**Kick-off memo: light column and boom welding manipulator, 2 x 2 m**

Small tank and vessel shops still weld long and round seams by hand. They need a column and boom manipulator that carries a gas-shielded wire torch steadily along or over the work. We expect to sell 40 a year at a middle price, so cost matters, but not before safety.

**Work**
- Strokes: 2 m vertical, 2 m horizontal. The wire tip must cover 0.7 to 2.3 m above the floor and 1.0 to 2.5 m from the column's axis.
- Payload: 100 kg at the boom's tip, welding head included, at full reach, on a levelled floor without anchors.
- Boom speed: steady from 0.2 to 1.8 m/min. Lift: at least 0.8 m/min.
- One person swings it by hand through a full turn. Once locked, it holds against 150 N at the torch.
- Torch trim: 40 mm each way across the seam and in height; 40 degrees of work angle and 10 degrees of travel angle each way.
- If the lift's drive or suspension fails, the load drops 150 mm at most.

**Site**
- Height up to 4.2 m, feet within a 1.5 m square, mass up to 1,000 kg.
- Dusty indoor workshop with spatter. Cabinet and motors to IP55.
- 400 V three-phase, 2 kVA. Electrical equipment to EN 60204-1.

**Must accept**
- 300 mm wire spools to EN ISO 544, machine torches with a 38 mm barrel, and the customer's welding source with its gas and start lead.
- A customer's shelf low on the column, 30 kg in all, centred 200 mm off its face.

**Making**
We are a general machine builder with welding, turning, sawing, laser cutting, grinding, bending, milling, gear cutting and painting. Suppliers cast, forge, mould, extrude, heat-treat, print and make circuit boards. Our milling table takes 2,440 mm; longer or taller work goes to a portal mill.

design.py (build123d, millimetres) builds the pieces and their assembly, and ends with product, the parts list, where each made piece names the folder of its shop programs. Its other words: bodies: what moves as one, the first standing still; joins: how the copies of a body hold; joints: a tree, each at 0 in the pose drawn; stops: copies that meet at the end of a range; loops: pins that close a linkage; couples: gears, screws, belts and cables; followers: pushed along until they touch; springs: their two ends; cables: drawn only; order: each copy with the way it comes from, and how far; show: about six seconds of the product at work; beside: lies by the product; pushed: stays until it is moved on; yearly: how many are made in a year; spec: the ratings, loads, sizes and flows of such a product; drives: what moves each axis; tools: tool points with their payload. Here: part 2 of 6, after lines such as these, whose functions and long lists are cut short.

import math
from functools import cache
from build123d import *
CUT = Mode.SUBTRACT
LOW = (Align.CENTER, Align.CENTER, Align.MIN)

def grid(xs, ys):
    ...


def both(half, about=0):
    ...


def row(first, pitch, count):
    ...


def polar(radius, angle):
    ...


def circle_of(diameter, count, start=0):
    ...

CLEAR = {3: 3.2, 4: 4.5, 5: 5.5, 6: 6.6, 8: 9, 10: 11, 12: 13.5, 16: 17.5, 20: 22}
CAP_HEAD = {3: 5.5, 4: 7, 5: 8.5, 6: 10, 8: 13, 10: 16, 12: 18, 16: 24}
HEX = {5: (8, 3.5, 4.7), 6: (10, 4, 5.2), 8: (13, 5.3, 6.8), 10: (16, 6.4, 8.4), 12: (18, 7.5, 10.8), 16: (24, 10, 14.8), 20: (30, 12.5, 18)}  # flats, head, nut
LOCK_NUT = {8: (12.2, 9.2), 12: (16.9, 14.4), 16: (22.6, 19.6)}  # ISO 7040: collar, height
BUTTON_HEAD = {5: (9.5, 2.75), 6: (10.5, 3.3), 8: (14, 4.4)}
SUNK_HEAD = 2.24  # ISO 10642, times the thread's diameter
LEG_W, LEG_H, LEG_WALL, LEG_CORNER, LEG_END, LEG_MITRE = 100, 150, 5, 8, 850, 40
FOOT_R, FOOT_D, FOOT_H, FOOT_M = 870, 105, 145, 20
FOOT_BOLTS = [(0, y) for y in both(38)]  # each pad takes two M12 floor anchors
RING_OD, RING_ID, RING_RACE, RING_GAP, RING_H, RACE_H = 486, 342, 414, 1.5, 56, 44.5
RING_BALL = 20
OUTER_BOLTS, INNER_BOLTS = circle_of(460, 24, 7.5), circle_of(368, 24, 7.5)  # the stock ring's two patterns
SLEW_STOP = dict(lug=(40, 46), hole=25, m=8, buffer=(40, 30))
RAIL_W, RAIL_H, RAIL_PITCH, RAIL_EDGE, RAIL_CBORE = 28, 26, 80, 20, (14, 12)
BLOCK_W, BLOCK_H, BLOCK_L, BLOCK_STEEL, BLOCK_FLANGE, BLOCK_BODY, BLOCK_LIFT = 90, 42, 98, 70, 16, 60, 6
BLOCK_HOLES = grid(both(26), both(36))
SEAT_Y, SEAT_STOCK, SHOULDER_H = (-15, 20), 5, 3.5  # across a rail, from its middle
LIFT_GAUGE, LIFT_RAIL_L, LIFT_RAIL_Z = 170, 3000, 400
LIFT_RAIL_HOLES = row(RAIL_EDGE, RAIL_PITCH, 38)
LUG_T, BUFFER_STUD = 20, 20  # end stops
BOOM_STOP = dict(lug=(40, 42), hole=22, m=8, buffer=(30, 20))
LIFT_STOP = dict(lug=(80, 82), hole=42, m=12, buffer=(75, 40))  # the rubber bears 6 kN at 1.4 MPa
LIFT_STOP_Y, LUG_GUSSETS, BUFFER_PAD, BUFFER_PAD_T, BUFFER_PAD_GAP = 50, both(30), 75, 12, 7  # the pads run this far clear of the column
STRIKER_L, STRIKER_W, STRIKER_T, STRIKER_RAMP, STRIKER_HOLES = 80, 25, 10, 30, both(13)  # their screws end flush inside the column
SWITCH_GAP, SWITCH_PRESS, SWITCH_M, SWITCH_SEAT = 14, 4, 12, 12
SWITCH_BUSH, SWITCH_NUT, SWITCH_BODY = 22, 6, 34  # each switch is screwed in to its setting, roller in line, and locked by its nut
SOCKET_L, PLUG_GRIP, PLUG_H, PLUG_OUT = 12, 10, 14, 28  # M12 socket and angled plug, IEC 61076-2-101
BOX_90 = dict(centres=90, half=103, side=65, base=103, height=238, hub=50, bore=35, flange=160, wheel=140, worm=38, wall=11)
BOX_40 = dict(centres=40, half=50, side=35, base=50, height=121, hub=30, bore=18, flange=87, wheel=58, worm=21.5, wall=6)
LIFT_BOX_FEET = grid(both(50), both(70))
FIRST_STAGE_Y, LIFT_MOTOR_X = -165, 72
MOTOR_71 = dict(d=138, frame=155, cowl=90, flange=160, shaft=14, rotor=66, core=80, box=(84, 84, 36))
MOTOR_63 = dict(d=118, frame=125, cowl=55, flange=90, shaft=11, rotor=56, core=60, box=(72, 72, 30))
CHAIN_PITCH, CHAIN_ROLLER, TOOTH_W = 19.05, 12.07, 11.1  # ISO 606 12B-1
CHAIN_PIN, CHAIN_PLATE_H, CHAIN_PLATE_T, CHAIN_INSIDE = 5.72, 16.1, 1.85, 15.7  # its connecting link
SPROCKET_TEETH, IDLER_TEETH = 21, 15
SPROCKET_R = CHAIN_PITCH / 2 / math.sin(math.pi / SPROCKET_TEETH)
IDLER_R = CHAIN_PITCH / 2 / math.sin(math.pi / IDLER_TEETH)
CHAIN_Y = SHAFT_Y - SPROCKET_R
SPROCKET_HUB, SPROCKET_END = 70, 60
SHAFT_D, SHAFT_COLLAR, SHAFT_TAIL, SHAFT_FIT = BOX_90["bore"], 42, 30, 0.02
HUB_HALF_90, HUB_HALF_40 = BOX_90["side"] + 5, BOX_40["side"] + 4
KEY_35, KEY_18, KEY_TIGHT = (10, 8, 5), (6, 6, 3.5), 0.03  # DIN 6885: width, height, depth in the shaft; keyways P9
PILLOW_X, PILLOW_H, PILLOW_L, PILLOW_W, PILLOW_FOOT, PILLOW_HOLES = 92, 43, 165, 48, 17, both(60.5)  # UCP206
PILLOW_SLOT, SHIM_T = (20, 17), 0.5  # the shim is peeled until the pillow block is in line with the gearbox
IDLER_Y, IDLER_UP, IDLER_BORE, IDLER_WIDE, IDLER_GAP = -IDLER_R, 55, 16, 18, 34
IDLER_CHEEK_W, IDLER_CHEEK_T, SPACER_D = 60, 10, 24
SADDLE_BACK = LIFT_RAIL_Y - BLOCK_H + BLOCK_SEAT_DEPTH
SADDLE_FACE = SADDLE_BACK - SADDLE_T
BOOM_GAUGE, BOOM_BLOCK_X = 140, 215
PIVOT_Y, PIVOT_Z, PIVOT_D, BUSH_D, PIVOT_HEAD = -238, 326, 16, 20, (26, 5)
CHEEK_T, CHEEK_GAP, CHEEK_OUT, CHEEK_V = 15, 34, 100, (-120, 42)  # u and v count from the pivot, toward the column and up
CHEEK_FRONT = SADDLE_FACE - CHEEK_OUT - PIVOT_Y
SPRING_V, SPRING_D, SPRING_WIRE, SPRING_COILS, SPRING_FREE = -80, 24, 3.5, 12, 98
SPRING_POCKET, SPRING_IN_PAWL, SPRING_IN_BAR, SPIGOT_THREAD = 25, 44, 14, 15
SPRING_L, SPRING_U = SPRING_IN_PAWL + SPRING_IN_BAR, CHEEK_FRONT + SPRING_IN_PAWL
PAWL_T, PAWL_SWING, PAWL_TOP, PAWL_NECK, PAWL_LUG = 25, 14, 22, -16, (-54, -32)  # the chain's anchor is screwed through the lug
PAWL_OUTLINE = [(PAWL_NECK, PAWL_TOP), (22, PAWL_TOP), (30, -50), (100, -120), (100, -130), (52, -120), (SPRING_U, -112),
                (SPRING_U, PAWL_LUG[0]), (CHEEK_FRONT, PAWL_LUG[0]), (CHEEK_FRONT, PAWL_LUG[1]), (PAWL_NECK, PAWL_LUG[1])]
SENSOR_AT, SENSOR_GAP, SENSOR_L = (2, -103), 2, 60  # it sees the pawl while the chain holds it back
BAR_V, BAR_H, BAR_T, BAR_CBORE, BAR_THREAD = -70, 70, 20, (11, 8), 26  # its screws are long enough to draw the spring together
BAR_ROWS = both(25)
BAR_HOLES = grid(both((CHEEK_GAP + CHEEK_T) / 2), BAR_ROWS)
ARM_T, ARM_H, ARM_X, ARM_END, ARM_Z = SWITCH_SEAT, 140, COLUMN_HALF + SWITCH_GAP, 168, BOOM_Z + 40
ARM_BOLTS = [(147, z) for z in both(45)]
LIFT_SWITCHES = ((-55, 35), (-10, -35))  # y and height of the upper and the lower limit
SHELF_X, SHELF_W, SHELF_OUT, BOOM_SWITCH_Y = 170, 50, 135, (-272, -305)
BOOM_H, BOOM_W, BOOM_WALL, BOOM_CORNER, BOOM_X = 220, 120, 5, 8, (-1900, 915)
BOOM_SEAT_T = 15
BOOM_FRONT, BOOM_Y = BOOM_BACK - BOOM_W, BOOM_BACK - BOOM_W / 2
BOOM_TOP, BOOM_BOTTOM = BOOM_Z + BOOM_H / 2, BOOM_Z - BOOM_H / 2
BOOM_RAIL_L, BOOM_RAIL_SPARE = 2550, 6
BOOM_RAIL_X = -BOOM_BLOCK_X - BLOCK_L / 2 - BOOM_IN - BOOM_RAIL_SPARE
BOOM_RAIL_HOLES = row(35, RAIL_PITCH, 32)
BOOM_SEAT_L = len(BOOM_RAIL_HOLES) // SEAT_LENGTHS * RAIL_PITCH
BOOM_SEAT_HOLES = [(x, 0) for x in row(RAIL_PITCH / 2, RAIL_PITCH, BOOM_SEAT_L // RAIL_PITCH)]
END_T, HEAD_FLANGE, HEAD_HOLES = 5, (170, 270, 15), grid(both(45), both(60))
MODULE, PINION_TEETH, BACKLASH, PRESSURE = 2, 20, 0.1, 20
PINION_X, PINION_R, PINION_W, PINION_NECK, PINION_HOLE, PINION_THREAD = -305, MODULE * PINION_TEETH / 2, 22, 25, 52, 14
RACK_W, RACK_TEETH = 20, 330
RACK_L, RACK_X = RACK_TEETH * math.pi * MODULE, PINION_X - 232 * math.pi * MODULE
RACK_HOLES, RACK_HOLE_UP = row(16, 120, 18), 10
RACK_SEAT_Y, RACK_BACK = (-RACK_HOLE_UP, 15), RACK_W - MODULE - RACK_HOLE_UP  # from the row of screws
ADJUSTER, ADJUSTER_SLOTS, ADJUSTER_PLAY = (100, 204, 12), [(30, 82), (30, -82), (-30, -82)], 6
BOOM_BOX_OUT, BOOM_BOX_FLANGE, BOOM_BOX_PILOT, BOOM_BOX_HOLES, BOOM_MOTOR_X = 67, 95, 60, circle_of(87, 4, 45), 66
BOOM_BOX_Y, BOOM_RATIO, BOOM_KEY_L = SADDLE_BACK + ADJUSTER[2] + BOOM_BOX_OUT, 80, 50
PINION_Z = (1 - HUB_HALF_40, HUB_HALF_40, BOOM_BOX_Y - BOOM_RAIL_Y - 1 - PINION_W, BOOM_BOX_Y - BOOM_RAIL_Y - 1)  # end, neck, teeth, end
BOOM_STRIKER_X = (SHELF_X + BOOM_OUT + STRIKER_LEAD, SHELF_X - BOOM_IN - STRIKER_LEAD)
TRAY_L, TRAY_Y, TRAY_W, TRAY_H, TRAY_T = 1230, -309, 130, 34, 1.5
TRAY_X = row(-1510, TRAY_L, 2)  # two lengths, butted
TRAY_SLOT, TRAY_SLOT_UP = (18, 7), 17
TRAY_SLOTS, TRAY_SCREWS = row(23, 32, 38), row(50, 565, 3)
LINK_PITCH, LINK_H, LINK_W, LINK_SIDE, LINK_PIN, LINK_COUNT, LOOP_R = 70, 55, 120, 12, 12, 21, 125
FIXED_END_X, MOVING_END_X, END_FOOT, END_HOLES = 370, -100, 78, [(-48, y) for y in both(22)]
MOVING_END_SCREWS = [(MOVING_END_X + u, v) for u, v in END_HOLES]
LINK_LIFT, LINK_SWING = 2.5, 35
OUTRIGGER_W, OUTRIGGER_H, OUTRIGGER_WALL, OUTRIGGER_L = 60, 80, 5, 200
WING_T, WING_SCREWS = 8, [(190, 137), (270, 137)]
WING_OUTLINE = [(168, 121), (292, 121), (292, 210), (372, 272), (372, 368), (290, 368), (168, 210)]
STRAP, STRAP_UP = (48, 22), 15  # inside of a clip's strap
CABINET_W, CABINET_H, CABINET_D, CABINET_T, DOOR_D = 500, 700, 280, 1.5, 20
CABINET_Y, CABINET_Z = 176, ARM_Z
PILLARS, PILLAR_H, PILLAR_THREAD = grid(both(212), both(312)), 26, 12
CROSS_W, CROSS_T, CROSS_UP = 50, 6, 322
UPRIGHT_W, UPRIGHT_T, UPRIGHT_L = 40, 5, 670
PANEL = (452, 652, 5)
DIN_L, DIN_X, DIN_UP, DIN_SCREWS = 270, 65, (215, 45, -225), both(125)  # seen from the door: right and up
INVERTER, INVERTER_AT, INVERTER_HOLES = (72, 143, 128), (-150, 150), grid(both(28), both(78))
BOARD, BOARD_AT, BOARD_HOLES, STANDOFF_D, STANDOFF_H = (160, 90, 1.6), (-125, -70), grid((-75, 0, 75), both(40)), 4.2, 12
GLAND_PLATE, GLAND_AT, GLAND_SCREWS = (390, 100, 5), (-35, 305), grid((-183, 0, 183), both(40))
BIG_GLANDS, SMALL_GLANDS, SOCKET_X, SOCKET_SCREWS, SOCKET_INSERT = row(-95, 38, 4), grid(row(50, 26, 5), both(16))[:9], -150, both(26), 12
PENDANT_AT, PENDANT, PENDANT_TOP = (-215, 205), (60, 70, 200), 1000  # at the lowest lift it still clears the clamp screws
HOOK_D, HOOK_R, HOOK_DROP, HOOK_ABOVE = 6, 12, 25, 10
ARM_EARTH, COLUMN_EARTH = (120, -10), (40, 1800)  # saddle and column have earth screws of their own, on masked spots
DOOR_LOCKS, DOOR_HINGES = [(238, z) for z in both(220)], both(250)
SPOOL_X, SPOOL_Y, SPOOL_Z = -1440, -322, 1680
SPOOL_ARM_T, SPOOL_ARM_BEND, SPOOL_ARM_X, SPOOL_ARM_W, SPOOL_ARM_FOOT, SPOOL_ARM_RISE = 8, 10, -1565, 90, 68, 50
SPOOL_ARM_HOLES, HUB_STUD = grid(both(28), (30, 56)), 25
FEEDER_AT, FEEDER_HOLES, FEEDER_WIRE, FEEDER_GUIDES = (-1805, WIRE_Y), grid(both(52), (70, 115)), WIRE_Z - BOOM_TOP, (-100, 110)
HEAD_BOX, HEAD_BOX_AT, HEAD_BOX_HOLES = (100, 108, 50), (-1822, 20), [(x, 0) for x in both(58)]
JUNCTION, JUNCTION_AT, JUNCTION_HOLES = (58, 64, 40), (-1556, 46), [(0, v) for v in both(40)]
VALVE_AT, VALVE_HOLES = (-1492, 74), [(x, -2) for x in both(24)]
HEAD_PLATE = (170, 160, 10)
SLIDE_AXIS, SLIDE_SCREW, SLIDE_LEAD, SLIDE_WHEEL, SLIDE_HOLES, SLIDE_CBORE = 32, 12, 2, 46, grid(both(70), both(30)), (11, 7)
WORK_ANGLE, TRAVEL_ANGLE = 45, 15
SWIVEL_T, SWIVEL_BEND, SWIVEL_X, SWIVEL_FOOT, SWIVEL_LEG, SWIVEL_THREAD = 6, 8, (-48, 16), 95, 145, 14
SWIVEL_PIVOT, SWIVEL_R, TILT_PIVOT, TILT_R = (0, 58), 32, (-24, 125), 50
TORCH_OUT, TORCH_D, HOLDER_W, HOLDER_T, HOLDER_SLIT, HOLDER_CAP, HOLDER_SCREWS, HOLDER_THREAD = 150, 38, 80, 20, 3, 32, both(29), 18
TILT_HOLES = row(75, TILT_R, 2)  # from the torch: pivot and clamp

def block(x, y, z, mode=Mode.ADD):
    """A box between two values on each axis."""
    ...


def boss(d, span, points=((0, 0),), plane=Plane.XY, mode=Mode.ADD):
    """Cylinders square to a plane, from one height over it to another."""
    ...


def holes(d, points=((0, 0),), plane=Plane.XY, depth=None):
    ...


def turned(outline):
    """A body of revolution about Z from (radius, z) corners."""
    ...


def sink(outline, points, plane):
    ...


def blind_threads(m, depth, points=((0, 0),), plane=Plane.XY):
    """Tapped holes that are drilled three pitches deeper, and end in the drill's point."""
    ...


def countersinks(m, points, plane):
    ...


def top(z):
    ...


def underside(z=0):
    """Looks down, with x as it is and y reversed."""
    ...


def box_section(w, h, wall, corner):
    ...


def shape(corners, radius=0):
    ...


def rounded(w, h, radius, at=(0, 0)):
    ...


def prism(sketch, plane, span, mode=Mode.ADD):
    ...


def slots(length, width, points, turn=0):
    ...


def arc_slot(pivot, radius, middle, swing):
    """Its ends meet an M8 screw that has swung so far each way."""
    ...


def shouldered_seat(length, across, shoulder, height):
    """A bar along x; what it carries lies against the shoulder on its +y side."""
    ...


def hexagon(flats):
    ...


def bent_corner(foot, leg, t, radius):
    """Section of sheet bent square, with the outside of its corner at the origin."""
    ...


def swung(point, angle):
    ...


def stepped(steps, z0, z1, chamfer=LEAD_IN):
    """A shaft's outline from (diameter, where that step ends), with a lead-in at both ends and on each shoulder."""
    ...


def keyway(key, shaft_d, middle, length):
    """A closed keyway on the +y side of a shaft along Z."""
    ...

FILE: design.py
CHEEK_EDGE = Plane((CHEEK_FRONT, BAR_V, CHEEK_T / 2), x_dir=(0, 1, 0), z_dir=(-1, 0, 0))
PAWL_EYE = Plane((CHAIN_Y - PIVOT_Y, PAWL_LUG[1], PAWL_T / 2), z_dir=(0, 1, 0))
PAWL_SEAT = Plane((SPRING_U, SPRING_V, PAWL_T / 2), z_dir=(-1, 0, 0))


@cache
def make_pawl_cheek():
    with BuildPart() as cheek:
        with BuildSketch() as outline:
            with Locations((CHEEK_FRONT, CHEEK_V[0])):
                Rectangle(CHEEK_OUT, CHEEK_V[1] - CHEEK_V[0], align=Align.MIN)
            fillet(outline.vertices().group_by(Axis.X)[0], 10)
        extrude(amount=CHEEK_T)
        holes(PIVOT_D)
        blind_threads(6, BAR_THREAD, [(v, 0) for v in BAR_ROWS], CHEEK_EDGE)
    return cheek.part


@cache
def make_sensor_cheek():
    with BuildPart() as cheek:
        add(make_pawl_cheek())
        holes(SWITCH_M, [SENSOR_AT])
    return cheek.part


@cache
def make_pawl():
    """The saddle's weight on the chain holds it against the spring bar; when the chain parts or the drive lets go, the spring throws its tip
    onto a catch block. It is cut from quenched and tempered plate."""
    with BuildPart() as pawl:
        extrude(shape(PAWL_OUTLINE, 3), PAWL_T)
        holes(BUSH_D)
        holes(12, plane=PAWL_EYE, depth=PAWL_LUG[1] - PAWL_LUG[0])
        blind_threads(10, SPIGOT_THREAD, plane=PAWL_SEAT)  # a screw's head centres the spring
    return pawl.part


BUSH_L, BUSH_PRESS = CHEEK_GAP - 0.6, 0.06
BUSH_OUTLINE = stepped([(BUSH_D + BUSH_PRESS, None)], 0, BUSH_L)


@cache
def make_pawl_bush():
    with BuildPart() as bush:
        add(turned(BUSH_OUTLINE))
        holes(PIVOT_D)
    return bush.part


PIN_GRIP, PIN_PLAY, PIN_GROOVE, PIN_END = CHEEK_GAP + 2 * CHEEK_T + 1, 0.1, (12, 1.35), 4
PIN_OUTLINE = stepped([(PIVOT_HEAD[0], 0), (PIVOT_D - PIN_PLAY, None)], -PIVOT_HEAD[1], PIN_GRIP + PIN_GROOVE[1] + PIN_END, 1)


@cache
def make_pawl_pin():
    with BuildPart() as pin:
        add(turned(PIN_OUTLINE))
        add(turned([(r, z) for r, z in ((PIN_GROOVE[0] / 2, PIN_GRIP), (PIVOT_D, PIN_GRIP), (PIVOT_D, PIN_GRIP + PIN_GROOVE[1]), (PIN_GROOVE[0] / 2, PIN_GRIP + PIN_GROOVE[1]))]), mode=CUT)
    return pin.part


@cache
def make_pawl_spring():
    with BuildPart() as spring:
        Cylinder(SPRING_D / 2, SPRING_L, align=LOW)
        holes(SPRING_D - 2 * SPRING_WIRE)
    return spring.part


@cache
def make_spring_bar():
    with BuildPart() as bar:
        Box(CHEEK_GAP + 2 * CHEEK_T, BAR_H, BAR_T, align=LOW)
        holes(CLEAR[6], BAR_HOLES)
        holes(BAR_CBORE[0], BAR_HOLES, top(BAR_T), BAR_CBORE[1])
        boss(SPRING_POCKET, (0, SPRING_IN_BAR), [(0, SPRING_V - BAR_V)], mode=CUT)
    return bar.part


def cabinet_arm(switches):
    with BuildPart() as arm:
        with BuildSketch() as outline:
            with Locations((SADDLE_BACK, 0)):
                Rectangle(ARM_END - SADDLE_BACK, ARM_H, align=(Align.MIN, Align.CENTER))
            fillet(outline.vertices().group_by(Axis.X)[-1], 8)
        extrude(amount=ARM_T)
        holes(CLEAR[8], ARM_BOLTS)
        if switches:
            holes(SWITCH_M, switches)
            holes(5, [ARM_EARTH])
    return arm.part


@cache
def make_left_arm():
    return cabinet_arm(())


@cache
def make_right_arm():
    return cabinet_arm(LIFT_SWITCHES)


@cache
def make_buffer_pad():
    with BuildPart() as pad:
        extrude(rounded(BUFFER_PAD, BUFFER_PAD, 8), BUFFER_PAD_T)
    return pad.part


@cache
def make_switch_shelf():
    with BuildPart() as shelf:
        with BuildSketch() as outline:
            Rectangle(SHELF_W, SHELF_OUT, align=(Align.CENTER, Align.MAX))
            fillet(outline.vertices().group_by(Axis.Y)[0], 8)
        extrude(amount=SWITCH_SEAT)
        holes(SWITCH_M, [(0, y - SADDLE_FACE) for y in BOOM_SWITCH_Y])
    return shelf.part


@cache
def make_outrigger_wing():
    with BuildPart() as wing:
        extrude(shape(WING_OUTLINE, 8), WING_T)
        holes(CLEAR[8], WING_SCREWS)
    return wing.part


OUTRIGGER_HOLES = [(0, TRAY_Y + v - SADDLE_BACK) for _, v in END_HOLES]


@cache
def make_outrigger_tube():
    with BuildPart() as tube:
        prism(box_section(OUTRIGGER_W, OUTRIGGER_H, OUTRIGGER_WALL, LEG_CORNER), Plane.XZ, (0, OUTRIGGER_L))
        holes(5, OUTRIGGER_HOLES, top(OUTRIGGER_H / 2), 2 * OUTRIGGER_WALL)
    return tube.part


# ================================================================ boom drive
@cache
def make_adjuster_plate():
    """Its slots set the pinion's mesh."""
    with BuildPart() as plate:
        extrude(rounded(ADJUSTER[0], ADJUSTER[1], 8), ADJUSTER[2])
        holes(BOOM_BOX_PILOT + 0.5)
        prism(slots(CLEAR[8] + ADJUSTER_PLAY, CLEAR[8], ADJUSTER_SLOTS, 90), Plane.XY, (0, ADJUSTER[2]), CUT)
        countersinks(8, BOOM_BOX_HOLES, top(ADJUSTER[2]))
    return plate.part


def pinion_section():
    """Involute teeth, one of them pointing along +y."""
    base, tip, root = PINION_R * math.cos(math.radians(PRESSURE)), PINION_R + MODULE, PINION_R - 1.25 * MODULE
    involute = lambda r: math.degrees(math.sqrt(max(r * r / base / base - 1, 0)) - math.acos(min(base / r, 1)))
    half = lambda r: 90 / PINION_TEETH - math.degrees(BACKLASH / 2 / PINION_R) + involute(PINION_R) - involute(r)
    flank = [(r, half(r)) for r in (base, (base + PINION_R) / 2, PINION_R, PINION_R + MODULE / 2, tip)]
    step, foot = 360 / PINION_TEETH, half(base)
    with BuildSketch() as section:
        with BuildLine():
            for middle in row(90, step, PINION_TEETH):
                Spline(*[polar(r, middle - a) for r, a in flank])
                Line(polar(tip, middle - half(tip)), polar(tip, middle + half(tip)))
                Spline(*[polar(r, middle + a) for r, a in flank])
                ThreePointArc(polar(base, middle + foot), polar(root, middle + step / 2), polar(base, middle + step - foot))
        make_face()
    return section.sketch


PINION_OUTLINE = stepped([(BOX_40["bore"] - SHAFT_FIT, PINION_Z[1]), (PINION_NECK, PINION_Z[2]), (2 * PINION_R + 2 * MODULE, None)], PINION_Z[0], PINION_Z[3])


@cache
def make_pinion_shaft():
    """From quenched and tempered bar: the pinion stands far out of the gearbox."""
    with BuildPart() as shaft:
        add(turned(PINION_OUTLINE))
        with BuildSketch(top(PINION_Z[2])):
            Circle(PINION_R + 2 * MODULE)
            add(pinion_section(), mode=CUT)
        extrude(amount=PINION_W, mode=CUT)
        blind_threads(6, PINION_THREAD, plane=underside(PINION_Z[0]))
        keyway(KEY_18, BOX_40["bore"], 0, BOOM_KEY_L)
    return shaft.part


@cache
def make_rack():
    """Along x with its pitch line at y = 0 and its teeth toward -y; each end lies in the middle of a gap."""
    pitch, slope = math.pi * MODULE, math.tan(math.radians(PRESSURE))
    half = lambda y: pitch / 4 - BACKLASH / 2 + y * slope
    teeth = [(x + side * half(y), y) for x in row(pitch / 2, pitch, RACK_TEETH) for side, y in ((-1, 1.25 * MODULE), (-1, -MODULE), (1, -MODULE), (1, 1.25 * MODULE))]
    with BuildPart() as rack:
        extrude(shape([(0, RACK_W - MODULE), (0, 1.25 * MODULE), *teeth, (RACK_L, 1.25 * MODULE), (RACK_L, RACK_W - MODULE)]), RACK_W, dir=(0, 0, 1))
        holes(CLEAR[6], [(x, RACK_HOLE_UP) for x in RACK_HOLES])
    return rack.part


# ================================================================ boom: a weldment, its seats milled afterwards
BOOM_TOP_HOLES = ([(SPOOL_ARM_X + u, SPOOL_Y + v) for u, v in SPOOL_ARM_HOLES] + [(FEEDER_AT[0] + u, FEEDER_AT[1] + v) for u, v in FEEDER_HOLES]
                  + [(x, TRAY_Y + v) for x, v in MOVING_END_SCREWS])
BOOM_TRAY_HOLES = [start + x for start in TRAY_X for x in TRAY_SCREWS]
BOOM_BACK_HOLES = {8: grid([BOOM_RAIL_X + x for x in BOOM_RAIL_HOLES], both(BOOM_GAUGE / 2)), 6: [(RACK_X + x, RACK_HOLE_UP) for x in RACK_HOLES]}  # tapped in line through the seats
BOOM_FRONT_HOLES = [(at[0] + u, at[1] + v) for at, pattern in ((HEAD_BOX_AT, HEAD_BOX_HOLES), (JUNCTION_AT, JUNCTION_HOLES), (VALVE_AT, VALVE_HOLES)) for u, v in pattern]
RACK_SEAT_L = round(RACK_L)
RACK_SEAT_HOLES = [(RACK_SEAT_L - x, 0) for x in RACK_HOLES]  # from the boom's tail


@cache
def make_boom_tube():
    with BuildPart() as tube:
        prism(box_section(BOOM_W, BOOM_H, BOOM_WALL, BOOM_CORNER), Plane.YZ, BOOM_X)
        holes(5, [(x, TRAY_Y - BOOM_Y) for x in BOOM_TRAY_HOLES], top(BOOM_H / 2), 2 * BOOM_WALL)
        holes(5, [(x, y - BOOM_Y) for x, y in BOOM_TOP_HOLES], top(BOOM_H / 2), 2 * BOOM_WALL)
        holes(5, BOOM_FRONT_HOLES, Plane.XZ.offset(BOOM_W / 2), 2 * BOOM_WALL)
        holes(5, [(x + dx, BOOM_Y - y) for x, y in zip(BOOM_STRIKER_X, BOOM_SWITCH_Y) for dx in STRIKER_HOLES], underside(-BOOM_H / 2), 2 * BOOM_WALL)
        for m, points in BOOM_BACK_HOLES.items():
            holes(m, points, Plane.XZ.offset(-BOOM_W / 2), 2 * BOOM_WALL)
    return tube.part


@cache
def make_boom_rail_seat():
    with BuildPart() as seat:
        add(shouldered_seat(BOOM_SEAT_L, SEAT_Y, RAIL_W / 2, BOOM_SEAT_T))
        holes(8, BOOM_SEAT_HOLES)
    return seat.part


@cache
def make_rack_seat():
    with BuildPart() as seat:
        add(shouldered_seat(RACK_SEAT_L, RACK_SEAT_Y, RACK_BACK, BOOM_SEAT_T))
        holes(6, RACK_SEAT_HOLES)
    return seat.part


@cache
def make_boom_end_plate():
    with BuildPart() as plate:
        extrude(rounded(BOOM_W - BOOM_WALL, BOOM_H - BOOM_WALL, BOOM_CORNER), END_T)
        holes(8, [(0, 20 - BOOM_H / 2)])  # vent
    return plate.part


@cache
def make_head_flange():
    with BuildPart() as flange:
        extrude(rounded(HEAD_FLANGE[0], HEAD_FLANGE[1], 10), HEAD_FLANGE[2])
        holes(10, HEAD_HOLES)
        holes(50)
    return flange.part


TRAY_HOLES = [(x, 0) for x in TRAY_SCREWS] + [(x - TRAY_X[1], y) for x, y in MOVING_END_SCREWS]


@cache
def make_cable_tray():
    with BuildPart() as tray:
        with BuildSketch(Plane.YZ):
            add(rounded(TRAY_W, 2 * TRAY_H, 2 * TRAY_T, (0, TRAY_H)))
            add(rounded(TRAY_W - 2 * TRAY_T, 2 * (TRAY_H - TRAY_T), TRAY_T, (0, TRAY_H)), mode=CUT)
            Rectangle(2 * TRAY_W, 2 * TRAY_H, mode=Mode.INTERSECT)
        extrude(amount=TRAY_L)
        prism(slots(*TRAY_SLOT, [(x, TRAY_SLOT_UP) for x in TRAY_SLOTS]), Plane.XZ, both(TRAY_W), CUT)
        holes(CLEAR[6], TRAY_HOLES)
    return tray.part


SPOOL_ARM_HUB, SPOOL_ARM_END = (SPOOL_X - SPOOL_ARM_X, SPOOL_Z - BOOM_TOP), 40
SPOOL_ARM_OUTLINE = [(-SPOOL_ARM_W / 2, 0), (SPOOL_ARM_W / 2, 0), (SPOOL_ARM_W / 2, SPOOL_ARM_RISE), (SPOOL_ARM_HUB[0] + SPOOL_ARM_END, SPOOL_ARM_HUB[1] - 30),
                     (SPOOL_ARM_HUB[0] + SPOOL_ARM_END, SPOOL_ARM_HUB[1] + SPOOL_ARM_END), (SPOOL_ARM_HUB[0] - 30, SPOOL_ARM_HUB[1] + SPOOL_ARM_END), (-SPOOL_ARM_W / 2, SPOOL_ARM_RISE + 20)]


@cache
def make_spool_arm():
    with BuildPart() as arm:
        prism(bent_corner(SPOOL_ARM_FOOT, SPOOL_ARM_HUB[1] + SPOOL_ARM_END, SPOOL_ARM_T, SPOOL_ARM_BEND), Plane.YZ, (-SPOOL_ARM_W, 2 * SPOOL_ARM_W))
        prism(shape(SPOOL_ARM_OUTLINE), Plane.XZ, (0, -SPOOL_ARM_FOOT), Mode.INTERSECT)
        holes(CLEAR[5], SPOOL_ARM_HOLES)
        holes(CLEAR[12], [SPOOL_ARM_HUB], Plane.XZ)
    return arm.part


@cache
def make_head_plate():
    with BuildPart() as plate:
        extrude(rounded(HEAD_PLATE[0], HEAD_PLATE[1], 10), HEAD_PLATE[2])
        holes(CLEAR[10], HEAD_HOLES)
        holes(6, SLIDE_HOLES)
    return plate.part


@cache
def make_torch_swivel():
    with BuildPart() as swivel:
        prism(bent_corner(SWIVEL_FOOT, SWIVEL_LEG, SWIVEL_T, SWIVEL_BEND), Plane.YZ, SWIVEL_X)
        holes(CLEAR[8], [SWIVEL_PIVOT])
        prism(arc_slot(SWIVEL_PIVOT, SWIVEL_R, 180, WORK_ANGLE), Plane.XY, (0, SWIVEL_T), CUT)
        holes(CLEAR[8], [TILT_PIVOT], Plane.XZ)
        prism(arc_slot(TILT_PIVOT, TILT_R, 270, TRAVEL_ANGLE), Plane.XZ, (-SWIVEL_T, 0), CUT)
    return swivel.part


HOLDER_SIDE = Plane((0, HOLDER_W / 2, HOLDER_T / 2), x_dir=(1, 0, 0), z_dir=(0, 1, 0))


@cache
def make_torch_arm():
    with BuildPart() as arm:
        block((HOLDER_SLIT / 2, TORCH_OUT), both(HOLDER_W / 2), (0, HOLDER_T))
        holes(TORCH_D)
        blind_threads(8, HOLDER_THREAD, [(y, 0) for y in HOLDER_SCREWS], Plane((HOLDER_SLIT / 2, 0, HOLDER_T / 2), x_dir=(0, 1, 0), z_dir=(-1, 0, 0)))
        blind_threads(8, HOLDER_THREAD, [(x, 0) for x in TILT_HOLES], HOLDER_SIDE)
    return arm.part


@cache
def make_torch_cap():
    with BuildPart() as cap:
        block((-HOLDER_SLIT / 2, -HOLDER_SLIT / 2 - HOLDER_CAP), both(HOLDER_W / 2), (0, HOLDER_T))
        holes(TORCH_D)
        holes(CLEAR[8], [(y, HOLDER_T / 2) for y in HOLDER_SCREWS], Plane.YZ)
    return cap.part


# ================================================================ cabinet frame and fittings
@cache
def make_frame_upright():
    with BuildPart() as upright:
        extrude(shape([(0, 0), (UPRIGHT_W, 0), (UPRIGHT_W, UPRIGHT_T), (UPRIGHT_T, UPRIGHT_T), (UPRIGHT_T, UPRIGHT_W), (0, UPRIGHT_W)]), UPRIGHT_L / 2, both=True)
        holes(CLEAR[8], [(CABINET_Y - CROSS_T - y, z) for y, z in ARM_BOLTS], Plane.YZ)
    return upright.part


@cache
def make_frame_cross_bar():
    with BuildPart() as bar:
        Box(CABINET_W, CROSS_W, CROSS_T, align=LOW)
        holes(CLEAR[8], [(x, z - CROSS_UP) for x, z in PILLARS if z > 0])
    return bar.part


PANEL_THREADS = [(DIN_X + u, v) for v in DIN_UP for u in DIN_SCREWS] + [(INVERTER_AT[0] + u, INVERTER_AT[1] + v) for u, v in INVERTER_HOLES]
PANEL_STANDOFFS = [(BOARD_AT[0] + u, BOARD_AT[1] + v) for u, v in BOARD_HOLES]
EARTH_AT = (-150, -225)


@cache
def make_mounting_panel():
    with BuildPart() as panel:
        extrude(rounded(PANEL[0], PANEL[1], 5), PANEL[2])
        holes(CLEAR[8], PILLARS)
        holes(5, PANEL_THREADS + [EARTH_AT])
        holes(STANDOFF_D, PANEL_STANDOFFS)
    return panel.part


@cache
def make_gland_plate():
    with BuildPart() as plate:
        extrude(rounded(GLAND_PLATE[0], GLAND_PLATE[1], 6), GLAND_PLATE[2])
        holes(5, GLAND_SCREWS + [(SOCKET_X, y) for y in SOCKET_SCREWS])
        holes(20, [(x, 0) for x in BIG_GLANDS])
        holes(12, SMALL_GLANDS)
        holes(24, [(SOCKET_X, 0)])
    return plate.part


HOOK_TIP = 10


@cache
def make_pendant_hook():
    with BuildPart() as hook:
        with BuildLine(Plane.XZ) as path:
            Line((0, HOOK_ABOVE), (0, -HOOK_DROP))
            ThreePointArc((0, -HOOK_DROP), (HOOK_R, -HOOK_DROP - HOOK_R), (2 * HOOK_R, -HOOK_DROP))
            Line((2 * HOOK_R, -HOOK_DROP), (2 * HOOK_R, HOOK_TIP - HOOK_DROP))
        with BuildSketch(top(HOOK_ABOVE)):
            Circle(HOOK_D / 2)
        sweep(path=path.line)
    return hook.part


@cache
def make_interface_board():
    with BuildPart() as board:
        extrude(rounded(BOARD[0], BOARD[1], 2), BOARD[2])
        holes(CLEAR[3], BOARD_HOLES)
    return board.part


# ================================================================ standard parts
def socket(m, z):
    prism(hexagon(0.8 * m), Plane.XY, (z - 0.5 * m, z), CUT)


@cache
def make_cap_screw(m, length):
    with BuildPart() as screw:
        add(turned([(0, -length), (m / 2, -length), (m / 2, 0), (CAP_HEAD[m] / 2, 0), (CAP_HEAD[m] / 2, 0.9 * m), (0.45 * CAP_HEAD[m], m), (0, m)]))
        socket(m, m)
    return screw.part


@cache
def make_button_screw(m, length):
    d, h = BUTTON_HEAD[m]
    with BuildPart() as screw:
        add(turned([(0, -length), (m / 2, -length), (m / 2, 0), (d / 2, 0), (d / 2, 0.2 * h), (0.42 * d, 0.55 * h), (0.25 * d, h), (0, h)]))
    return screw.part


@cache
def make_sunk_screw(m, length):
    r = m * SUNK_HEAD / 2
    with BuildPart() as screw:
        add(turned([(0, -length), (m / 2, -length), (m / 2, m / 2 - r), (r, 0), (0, 0)]))
        socket(0.8 * m, 0)
    return screw.part


@cache
def make_hex_bolt(m, length):
    with BuildPart() as bolt:
        extrude(hexagon(HEX[m][0]), HEX[m][1])
        boss(m, (-length, 0))
    return bolt.part


@cache
def make_nut(m, height=None):
    with BuildPart() as nut:
        extrude(hexagon(HEX[m][0]), height or HEX[m][2])
        holes(m)
    return nut.part


@cache
def make_lock_nut(m, _=None):
    with BuildPart() as nut:
        extrude(hexagon(HEX[m][0]), HEX[m][2])
        boss(LOCK_NUT[m][0], (0, LOCK_NUT[m][1]))
        holes(m)
    return nut.part


@cache
def make_washer(bore, d, t):
    with BuildPart() as washer:
        Cylinder(d / 2, t, align=LOW)
        holes(bore)
    return washer.part


@cache
def make_set_screw(m, length):
    with BuildPart() as screw:
        boss(m, (-length, 0))
        socket(0.6 * m, 0)
    return screw.part


@cache
def make_dowel(d, length):
    return turned(stepped([(d, None)], 0, length, d / 10))


@cache
def make_key(width, height, length):
    with BuildPart() as key:
        extrude(slots(length, width, [(0, 0)], 90), height)
    return key.part


@cache
def make_e_clip():
    with BuildPart() as clip:
        Cylinder(11.5, 1.3, align=LOW)
        holes(PIN_GROOVE[0])
        block((0, 12), both(5.2), (0, 1.3), CUT)
    return clip.part


@cache
def make_standoff():
    with BuildPart() as standoff:
        Cylinder(STANDOFF_D / 2, STANDOFF_H, align=LOW)
        holes(3)
    return standoff.part

# ================================================================ bought units: feet, ring, guides, buffers, switches
@cache
def make_levelling_foot():
    r, stud = FOOT_D / 2, FOOT_M / 2
    with BuildPart() as foot:
        add(turned([(0, 0), (r, 0), (r, 9), (r - 4, 12), (stud + 5, 15), (stud, 18), (stud, FOOT_H - 14), (0, FOOT_H - 14)]))
        block(both(6), both(6), (FOOT_H - 14, FOOT_H))
        holes(CLEAR[12], FOOT_BOLTS)
    return foot.part


def raceway(r, play):
    mid, ball = RING_H / 2, RING_BALL / 2 + play
    return [(r, mid - ball + r - RING_RACE / 2), (RING_RACE / 2 + ball, mid), (r, mid + ball - r + RING_RACE / 2)]


@cache
def make_ring_outer_race():
    inner, outer = (RING_RACE + RING_GAP) / 2, RING_OD / 2
    with BuildPart() as race:
        add(turned([(outer - 1, 0), (inner, 0), *raceway(inner, 0.15), (inner, RACE_H), (outer - 1, RACE_H), (outer, RACE_H - 1), (outer, 1)]))
        holes(CLEAR[12], OUTER_BOLTS)
        for turn in row(30, 90, 4):  # grease nipples
            boss(8, (outer - 2, outer + 10), [(0, RING_H / 2)], Plane.YZ.rotated((0, 0, turn)))
    return race.part


@cache
def make_ring_inner_race():
    inner, outer, low = RING_ID / 2, (RING_RACE - RING_GAP) / 2, RING_H - RACE_H
    with BuildPart() as race:
        add(turned([(inner, low), (outer, low), *raceway(outer, 0), (outer, RING_H - 1), (outer - 1, RING_H), (inner, RING_H)]))
        holes(12, INNER_BOLTS, top(RING_H), 26)
    return race.part


def rail_section(play=0):
    w, waist = RAIL_W / 2 + play, RAIL_W / 2 - 4 + play
    side = [(w, 0), (w, 7), (waist, 11), (waist, 15 - play / 2), (w, 19 - play / 2), (w, RAIL_H - 3), (w - 3, RAIL_H + play)]
    return shape(side + [(-y, z) for y, z in reversed(side)])


def rail(length, places):
    with BuildPart() as bar:
        prism(rail_section(), Plane.YZ, (0, length))
        sink([(0, 0), (RAIL_CBORE[0] / 2, 0), (RAIL_CBORE[0] / 2, -RAIL_CBORE[1]), (CLEAR[8] / 2, -RAIL_CBORE[1]), (CLEAR[8] / 2, -RAIL_H), (0, -RAIL_H)], [(x, 0) for x in places], top(RAIL_H))
    return bar.part


@cache
def make_lift_rail():
    return rail(LIFT_RAIL_L, LIFT_RAIL_HOLES)


@cache
def make_boom_rail():
    return rail(BOOM_RAIL_L, BOOM_RAIL_HOLES)


@cache
def make_runner_block():
    with BuildPart() as runner:
        block(both(BLOCK_STEEL / 2), both(BLOCK_W / 2), (BLOCK_H - BLOCK_FLANGE, BLOCK_H))
        block(both(BLOCK_L / 2), both(BLOCK_BODY / 2), (BLOCK_LIFT, BLOCK_H - 2))  # with its end caps and wipers
        prism(rail_section(0.05), Plane.YZ, both(BLOCK_L), CUT)
        holes(10, BLOCK_HOLES)
    return runner.part


def rubber_buffer(stop):
    (d, h), stud = stop["buffer"], stop["m"] / 2
    return turned([(0, -BUFFER_STUD), (stud, -BUFFER_STUD), (stud, 0), (d / 2, 0), (d / 2, h - 2), (d / 2 - 2, h), (0, h)])


@cache
def make_buffer():
    return rubber_buffer(BOOM_STOP)


@cache
def make_lift_buffer():
    return rubber_buffer(LIFT_STOP)


@cache
def make_slew_buffer():
    return rubber_buffer(SLEW_STOP)


PLUNGER_D, PLUNGER_OUT = 8, SWITCH_GAP - STRIKER_T + SWITCH_PRESS
SWITCH_BACK = -SWITCH_BUSH - SWITCH_BODY - SOCKET_L


@cache
def make_limit_switch():
    """Its M12 x 1 bush ends at z = 0, the plunger points along +z and its socket toward -z."""
    with BuildPart() as switch:
        boss(SWITCH_M, (-SWITCH_BUSH, 0))
        prism(rounded(30, 18, 3), Plane.XY, (-SWITCH_BUSH - SWITCH_BODY, -SWITCH_BUSH))
        boss(SWITCH_M, (SWITCH_BACK, SWITCH_BACK + SOCKET_L))
        holes(PLUNGER_D + 0.1, depth=32)
        boss(PLUNGER_D + 2.2, (-32, -23.95), mode=CUT)
    return switch.part


@cache
def make_switch_plunger():
    r = PLUNGER_D / 2
    with BuildPart() as plunger:
        boss(PLUNGER_D, (-24, PLUNGER_OUT - r))
        boss(PLUNGER_D + 2, (-26, -24))
        boss(PLUNGER_D, both(2), [(0, PLUNGER_OUT - r)], Plane.XZ)  # the roller
    return plunger.part


@cache
def make_slack_chain_sensor():  # its face lies at z = 0
    with BuildPart() as sensor:
        boss(SWITCH_M, (-SENSOR_L, 0))
    return sensor.part


@cache
def make_sensor_plug():  # the socket ends at z = 0, and the lead leaves along +x
    with BuildPart() as plug:
        boss(15, (-PLUG_H, PLUG_GRIP))
        boss(10, (0, PLUG_OUT), [(0, -PLUG_H / 2)], Plane.YZ)
        boss(SWITCH_M, (0, PLUG_GRIP), mode=CUT)
    return plug.part


# ================================================================ bought units: gearmotors, sprockets, pillow block
SHAFT_PLAY = 0.1


def worm_case(box):
    """The wheel's axis is Z, the worm lies along X at y = centres."""
    half, side, wall, low, high = box["half"], box["side"], box["wall"], -box["base"], box["height"] - box["base"]
    core, rim = 0.6 * side, box["flange"] / 2
    with BuildPart() as case:
        prism(rounded(2 * half, high - low, wall / 2, (0, (low + high) / 2)), Plane.XY, both(side))
        pocket = rounded(2 * (half - wall), high - low - 2 * wall, wall / 2, (0, (low + high) / 2))
        for face in (1, -1):
            prism(pocket, Plane.XY, (face * core, face * side), CUT)
            for z in row(-core * 0.8, core * 0.4, 5):  # cooling ribs on both ends
                block((face * (half - wall / 2), face * half), (low + wall, box["centres"] - box["worm"]), both(core * 0.12, z), CUT)
        boss(1.6 * rim, both(side + 1))
        boss(0.36 * rim, both(side), circle_of(1.64 * rim, 8, 22.5))
        boss(1.36 * rim, both(side + 3))
        for face in (1, -1):
            boss(0.13 * rim, (face * (side - wall), face * (side + 1)), circle_of(1.7 * rim, 8, 22.5), mode=CUT)
            boss(box["hub"] * 1.5, (face * (side - 1), face * (side + 3)), mode=CUT)  # lip seal
        boss(box["worm"] * 1.9, both(half + 3), [(box["centres"], 0)], Plane.YZ)
    return case.part


def worm_room(box, reach):
    """The oil room and the bearing bores of that case."""
    with BuildPart() as room:
        boss(box["wheel"] + 8, both(0.28 * box["side"] + 0.2))
        boss(box["hub"] + SHAFT_PLAY, both(box["side"] + 6))
        boss(box["worm"] + 6, both(0.6 * box["half"] + 0.2), [(box["centres"], 0)], Plane.YZ)
        boss(0.7 * box["worm"] + SHAFT_PLAY, (-0.9 * box["half"], reach), [(box["centres"], 0)], Plane.YZ)
    return room.part


def worm_wheel(box, hub_half, key):
    with BuildPart() as wheel:
        boss(box["hub"], both(hub_half))
        boss(box["wheel"], both(0.28 * box["side"]))
        holes(box["bore"])
        block(both(key[0] / 2), (0, box["bore"] / 2 + key[1] - key[2] + 0.3), both(hub_half), CUT)
    return wheel.part


def worm(box, reach):
    """Along Z, its driven end at +reach."""
    with BuildPart() as shaft:
        boss(box["worm"], both(0.6 * box["half"]))
        boss(0.7 * box["worm"], (2 - 0.9 * box["half"], reach))
    return shaft.part


# In the large case's frame (x is the product's y, y is up, z is the product's x) the small case sits on the worm's front end, with its own worm below.
FIRST_STAGE = Plane((FIRST_STAGE_Y, BOX_90["centres"], 0), x_dir=(0, 0, 1), z_dir=(1, 0, 0)).location


@cache
def make_lift_gear_case():
    with BuildPart() as case:
        add(worm_case(BOX_90))
        add(FIRST_STAGE * worm_case(BOX_40))
        boss(70, (FIRST_STAGE_Y + BOX_40["side"] - 2, -BOX_90["half"]), [(BOX_90["centres"], 0)], Plane.YZ)
        boss(88, (-BOX_90["half"] - 12, -BOX_90["half"] + 1), [(BOX_90["centres"], 0)], Plane.YZ)
        motor = (FIRST_STAGE_Y, BOX_90["centres"] - BOX_40["centres"])
        boss(62, (BOX_40["half"] - 1, LIFT_MOTOR_X - 8), [motor])
        boss(MOTOR_71["flange"], (LIFT_MOTOR_X - 10, LIFT_MOTOR_X), [motor])  # IEC 71 B5
        for u, v in circle_of(130, 4, 45):
            prism(Pos(motor[0] + u, motor[1] + v) * hexagon(13), Plane.XY, (LIFT_MOTOR_X - 15, LIFT_MOTOR_X - 10))
        add(Rot(0, 180, 0) * worm_room(BOX_90, -FIRST_STAGE_Y), mode=CUT)
        add(FIRST_STAGE * worm_room(BOX_40, LIFT_MOTOR_X), mode=CUT)
        boss(13, (-BOX_90["wall"], 0), [(v, u) for u, v in LIFT_BOX_FEET], Plane((0, -BOX_90["base"], 0), x_dir=(1, 0, 0), z_dir=(0, -1, 0)), CUT)
    return case.part


@cache
def make_lift_worm_wheel():
    return worm_wheel(BOX_90, HUB_HALF_90, KEY_35)


@cache
def make_lift_worm():  # with the first stage's wheel
    with BuildPart() as shaft:
        add(worm(BOX_90, -FIRST_STAGE_Y))
        boss(BOX_40["hub"], both(HUB_HALF_40, -FIRST_STAGE_Y))
        boss(BOX_40["wheel"], both(0.28 * BOX_40["side"], -FIRST_STAGE_Y))
        holes(BOX_40["bore"], plane=top(HUB_HALF_40 - FIRST_STAGE_Y), depth=8)
    return shaft.part


@cache
def make_input_worm(reach):
    return worm(BOX_40, reach)


@cache
def make_boom_gear_case():  # with output flange FA
    with BuildPart() as case:
        add(worm_case(BOX_40))
        boss(64, (BOX_40["side"], BOOM_BOX_OUT - 9))
        prism(rounded(BOOM_BOX_FLANGE, BOOM_BOX_FLANGE, 14), Plane.XY, (BOOM_BOX_OUT - 10, BOOM_BOX_OUT))
        boss(BOOM_BOX_PILOT, (BOOM_BOX_OUT, BOOM_BOX_OUT + 3))
        boss(48, (BOX_40["side"] + 3, BOOM_BOX_OUT + 3), mode=CUT)
        boss(CLEAR[8], (BOOM_BOX_OUT - 10, BOOM_BOX_OUT), BOOM_BOX_HOLES, mode=CUT)
        boss(56, (BOX_40["half"] - 1, BOOM_MOTOR_X - 7), [(BOX_40["centres"], 0)], Plane.YZ)
        boss(MOTOR_63["flange"], (BOOM_MOTOR_X - 8, BOOM_MOTOR_X), [(BOX_40["centres"], 0)], Plane.YZ)  # IEC 63 B14
        add(worm_room(BOX_40, BOOM_MOTOR_X), mode=CUT)
    return case.part


@cache
def make_boom_worm_wheel():
    return worm_wheel(BOX_40, HUB_HALF_40, KEY_18)


def motor_frame(motor):
    """Along Z from its flange, the terminal box on +y, with its gland toward +x."""
    r, length, (w, l, h) = motor["d"] / 2, motor["frame"], motor["box"]
    with BuildPart() as frame:
        boss(motor["flange"], (0, 9))
        add(turned([(0, 9), (0.6 * r, 9), (r - 3, 20), (r - 3, 30), (r - 12, 30), (r - 12, length - 36), (r - 3, length - 36), (r - 3, length - 22), (r - 1, length - 22), (r - 1, length), (0, length)]))
        with BuildSketch(top(30)):
            with PolarLocations(r - 7, 24, 7.5):
                Rectangle(12, 3)
        extrude(amount=length - 66)
        middle = 16 + l / 2
        prism(rounded(w - 14, l - 14, 6, (0, middle)), Plane.XZ, (-r + 24, -r - 2))
        prism(rounded(w, l, 10, (0, middle)), Plane.XZ, (-r - 2, -r - h))
        boss(22, (w / 2 - 1, w / 2 + 16), [(r + h / 2, middle)], Plane.YZ)
        block((14 - r, -r - 1), both(16), (44, length - 50))  # rating plate's boss
        boss(motor["rotor"] + 0.6, both(motor["core"] / 2 + 0.2, length / 2), mode=CUT)
        holes(motor["shaft"] + 1 + SHAFT_PLAY)
    return frame.part


def motor_rotor(motor):
    end = motor["frame"] + motor["cowl"]
    with BuildPart() as rotor:
        boss(motor["shaft"] + 1, (0, end - 8))
        boss(motor["rotor"], both(motor["core"] / 2, motor["frame"] / 2))
        boss(0.7 * motor["d"], (end - 26, end - 24))  # fan
        with BuildSketch(top(end - 24)):
            with PolarLocations(0.22 * motor["d"], 8):
                Rectangle(0.25 * motor["d"], 2)
        extrude(amount=14)
    return rotor.part


def motor_cowl(motor):
    r, length = motor["d"] / 2 + 1, motor["cowl"]
    with BuildPart() as cowl:
        Cylinder(r, length, align=LOW)
        fillet(cowl.edges().sort_by(Axis.Z)[-1], 12)
        add(turned([(0, 0), (r - 3, 0), (r - 3, length - 12), (r - 12, length - 2), (0, length - 2)]), mode=CUT)
        holes(8, circle_of(0.7 * r, 8) + circle_of(1.3 * r, 16), top(length), 3)
    return cowl.part


def motor_tail(motor, d, length):
    """A brake or an encoder on the rear end shield."""
    with BuildPart() as tail:
        Cylinder(d / 2, length, align=LOW)
        holes(motor["shaft"] + 2)
    return tail.part


@cache
def make_lift_motor_stator():
    return motor_frame(MOTOR_71)


@cache
def make_lift_motor_rotor():
    return motor_rotor(MOTOR_71)


@cache
def make_lift_motor_cowl():
    with BuildPart() as cowl:
        add(motor_cowl(MOTOR_71))
        boss(7, (-MOTOR_71["d"] / 2 + 6, -MOTOR_71["d"]), [(0, 12)], Plane.XZ, CUT)  # for the brake's lead
    return cowl.part


@cache
def make_lift_brake():
    return motor_tail(MOTOR_71, 104, 52)


@cache
def make_boom_motor_stator():
    return motor_frame(MOTOR_63)


@cache
def make_boom_motor_rotor():
    return motor_rotor(MOTOR_63)


@cache
def make_boom_motor_cowl():
    with BuildPart() as cowl:
        add(motor_cowl(MOTOR_63))
        holes(10, [(0, 12)], Plane.YZ.offset(MOTOR_63["d"] / 2 + 2), 10)
    return cowl.part


@cache
def make_boom_encoder():
    return motor_tail(MOTOR_63, 58, 24)


def sprocket_section(teeth, radius, start):
    """ISO 606 tooth form, with a roller's seat at the angle start."""
    seat, step, tip = CHAIN_ROLLER / 2 + 0.1, 360 / teeth, radius + 4.2
    gap = lambda a, u, v: swung((radius + u, v), a)
    u, v = polar(seat, 115)
    with BuildSketch() as section:
        with BuildLine():
            for a in row(start, step, teeth):
                land = math.degrees(1.1 / tip)
                ThreePointArc(gap(a, u, -v), gap(a, -seat, 0), gap(a, u, v))
                Polyline(gap(a, u, v), polar(tip, a + step / 2 - land), polar(tip, a + step / 2 + land), gap(a + step, u, -v))
        make_face()
    return section.sketch


SET_SCREW_Z = 32


@cache
def make_lift_sprocket():
    with BuildPart() as sprocket:
        extrude(sprocket_section(SPROCKET_TEETH, SPROCKET_R, 180), TOOTH_W / 2, both=True)
        boss(SPROCKET_HUB, (0, SPROCKET_END))
        holes(SHAFT_D)
        block(both(KEY_35[0] / 2), (0, SHAFT_D / 2 + KEY_35[1] - KEY_35[2] + 0.3), both(SPROCKET_END), CUT)
        boss(8, (0, -SPROCKET_HUB), [(0, SET_SCREW_Z)], Plane.YZ, CUT)
    return sprocket.part


@cache
def make_idler_sprocket():
    with BuildPart() as idler:
        extrude(sprocket_section(IDLER_TEETH, IDLER_R, 0), TOOTH_W / 2, both=True)
        boss(48, both(6))
        holes(SPACER_D + SHAFT_PLAY)
        boss(32 + SHAFT_PLAY, both(3.1), mode=CUT)
    return idler.part


@cache
def make_idler_bearing():
    with BuildPart() as ring:
        boss(SPACER_D, both(IDLER_WIDE / 2))
        boss(32, both(3))
        holes(IDLER_BORE)
    return ring.part


LINK_PINS = [(0, 0), (0, CHAIN_PITCH)]


def chain_plate(z):
    prism(slots(CHAIN_PITCH + CHAIN_PLATE_H, CHAIN_PLATE_H, [(0, CHAIN_PITCH / 2)], 90), Plane.XY, (z, z + CHAIN_PLATE_T))


@cache
def make_connecting_link():
    with BuildPart() as link:
        chain_plate(-CHAIN_INSIDE / 2 - CHAIN_PLATE_T)
        boss(CHAIN_PIN, (-CHAIN_INSIDE / 2, CHAIN_INSIDE / 2 + 4), LINK_PINS)
    return link.part


@cache
def make_link_plate():
    with BuildPart() as plate:
        chain_plate(CHAIN_INSIDE / 2)
        holes(CHAIN_PIN - 0.03, LINK_PINS)
    return plate.part


@cache
def make_pillow_shim():
    with BuildPart() as shim:
        extrude(rounded(PILLOW_W, PILLOW_L, 14), SHIM_T)
        holes(CLEAR[12], [(0, y) for y in PILLOW_HOLES])
    return shim.part


INSERT_D, INSERT_Z, INSERT_SCREW_Z = 44, (-16, 28), 21


@cache
def make_pillow_block():
    with BuildPart() as housing:
        prism(rounded(PILLOW_L, PILLOW_W, 14), Plane.XZ, (PILLOW_H - PILLOW_FOOT, PILLOW_H))
        boss(82, both(15))
        prism(shape([(-44, PILLOW_FOOT - PILLOW_H), (44, PILLOW_FOOT - PILLOW_H), (38, 0), (-38, 0)]), Plane.XY, both(11))
        boss(7, (-38, -52), plane=Plane.XZ)  # grease nipple
        holes(INSERT_D + SHAFT_PLAY)
        boss(54 + SHAFT_PLAY, both(5.1), mode=CUT)
        prism(slots(*PILLOW_SLOT, [(x, 0) for x in PILLOW_HOLES]), Plane.XZ, (PILLOW_H - PILLOW_FOOT, PILLOW_H), CUT)
    return housing.part


@cache
def make_pillow_insert():
    with BuildPart() as ring:
        boss(INSERT_D, INSERT_Z)
        boss(54, both(5))
        holes(SHAFT_TAIL)
        boss(6, (0, -INSERT_D), [(0, INSERT_SCREW_Z)], Plane.YZ, CUT)
    return ring.part


# ================================================================ bought units: cable chain
def link_cheek(pivot, other, layer):
    """One layer of a link's side: round about its own pivot, and hollow round the neighbour's."""
    way = 1 if other > pivot else -1
    with BuildSketch() as cheek:
        with Locations((pivot, 0)):
            Circle(LINK_H / 2)
        with Locations((pivot + way * 25, 0)):
            Rectangle(50, LINK_H)
        with Locations((other, 0)):
            Circle(LINK_H / 2 + 0.5, mode=CUT)
        with Locations((pivot, 0)):
            Circle(LINK_PIN / 2 + 0.1, mode=CUT)
    for side in (1, -1):
        prism(cheek.sketch, Plane.XZ, (side * layer[0], side * layer[1]))


LINK_OUTER, LINK_INNER = (LINK_W / 2 - LINK_SIDE / 2 + 0.1, LINK_W / 2), (LINK_W / 2 - LINK_SIDE, LINK_W / 2 - LINK_SIDE / 2 - 0.1)


@cache
def make_chain_link():
    with BuildPart() as link:
        link_cheek(0, LINK_PITCH, LINK_OUTER)
        link_cheek(LINK_PITCH, 0, LINK_INNER)
        for side in (1, -1):
            block(both(6, LINK_PITCH / 2), (side * LINK_INNER[0], side * LINK_OUTER[1]), both(LINK_H / 2))
            block(both(9, LINK_PITCH / 2), both(LINK_INNER[0]), (side * (LINK_H / 2 - 9), side * (LINK_H / 2 - 5)))
    return link.part


@cache
def make_chain_pin():
    with BuildPart() as pin:
        boss(LINK_PIN, (-LINK_SIDE, 0))
        extrude(slots(40, LINK_PIN + 1, [(6, 0)]), 1.5)
    return pin.part


@cache
def make_chain_fixed_end():
    with BuildPart() as bracket:
        link_cheek(0, -LINK_PITCH - 20, LINK_INNER)
        for side in (1, -1):
            block((-END_FOOT, -LINK_H / 2 - 2), (side * LINK_INNER[0], side * LINK_OUTER[1]), both(LINK_H / 2))
        block((-END_FOOT, -20), both(LINK_INNER[0]), (-LINK_H / 2, 4 - LINK_H / 2))
        holes(CLEAR[5], END_HOLES)
    return bracket.part


@cache
def make_chain_moving_end():
    with BuildPart() as bracket:
        link_cheek(0, LINK_PITCH + 20, LINK_OUTER)
        for side in (1, -1):
            block((LINK_H / 2 + 2, END_FOOT), (side * LINK_INNER[0], side * LINK_OUTER[1]), both(LINK_H / 2))
        block((LINK_H / 2 + 2, END_FOOT), both(LINK_INNER[0]), (LINK_H / 2 - 4, LINK_H / 2 + LINK_LIFT))
        holes(CLEAR[5], [(-u, v) for u, v in END_HOLES])
    return bracket.part


@cache
def make_cable_clip():
    """A cable tie mount with its strap; the cables run along x."""
    with BuildPart() as clip:
        block((-8, 24), both(9), (0, 3))
        prism(rounded(STRAP[0] + 4, STRAP[1] + 4, 9, (0, STRAP_UP)), Plane.YZ, (12, 24))
        prism(rounded(*STRAP, 7, (0, STRAP_UP)), Plane.YZ, (12, 24), CUT)
        holes(CLEAR[5])
    return clip.part


# ================================================================ bought units: cabinet and switchgear
# The enclosure is built as seen from its door: x right, y up, z out of its back.
def floor_plane(w=CABINET_H / 2):
    return Plane((0, -w, 0), x_dir=(1, 0, 0), z_dir=(0, -1, 0))


def inside(x, y):
    """A place on the enclosure's floor or roof, from the product's x and y."""
    return (-x, y - CABINET_Y)


HOOK_AT = (PENDANT_AT[0] - HOOK_R, PENDANT_AT[1])
HINGE_AT = (-CABINET_W / 2 - 7, CABINET_D + 4)


def knuckles(spans, z):
    for y in DOOR_HINGES:
        for a, b in spans:
            boss(12, (-y - a, -y - b), [HINGE_AT], Plane.XZ)
            block((1 - CABINET_W / 2, HINGE_AT[0]), (y + a, y + b), z)
    holes(5, [HINGE_AT], Plane.XZ)
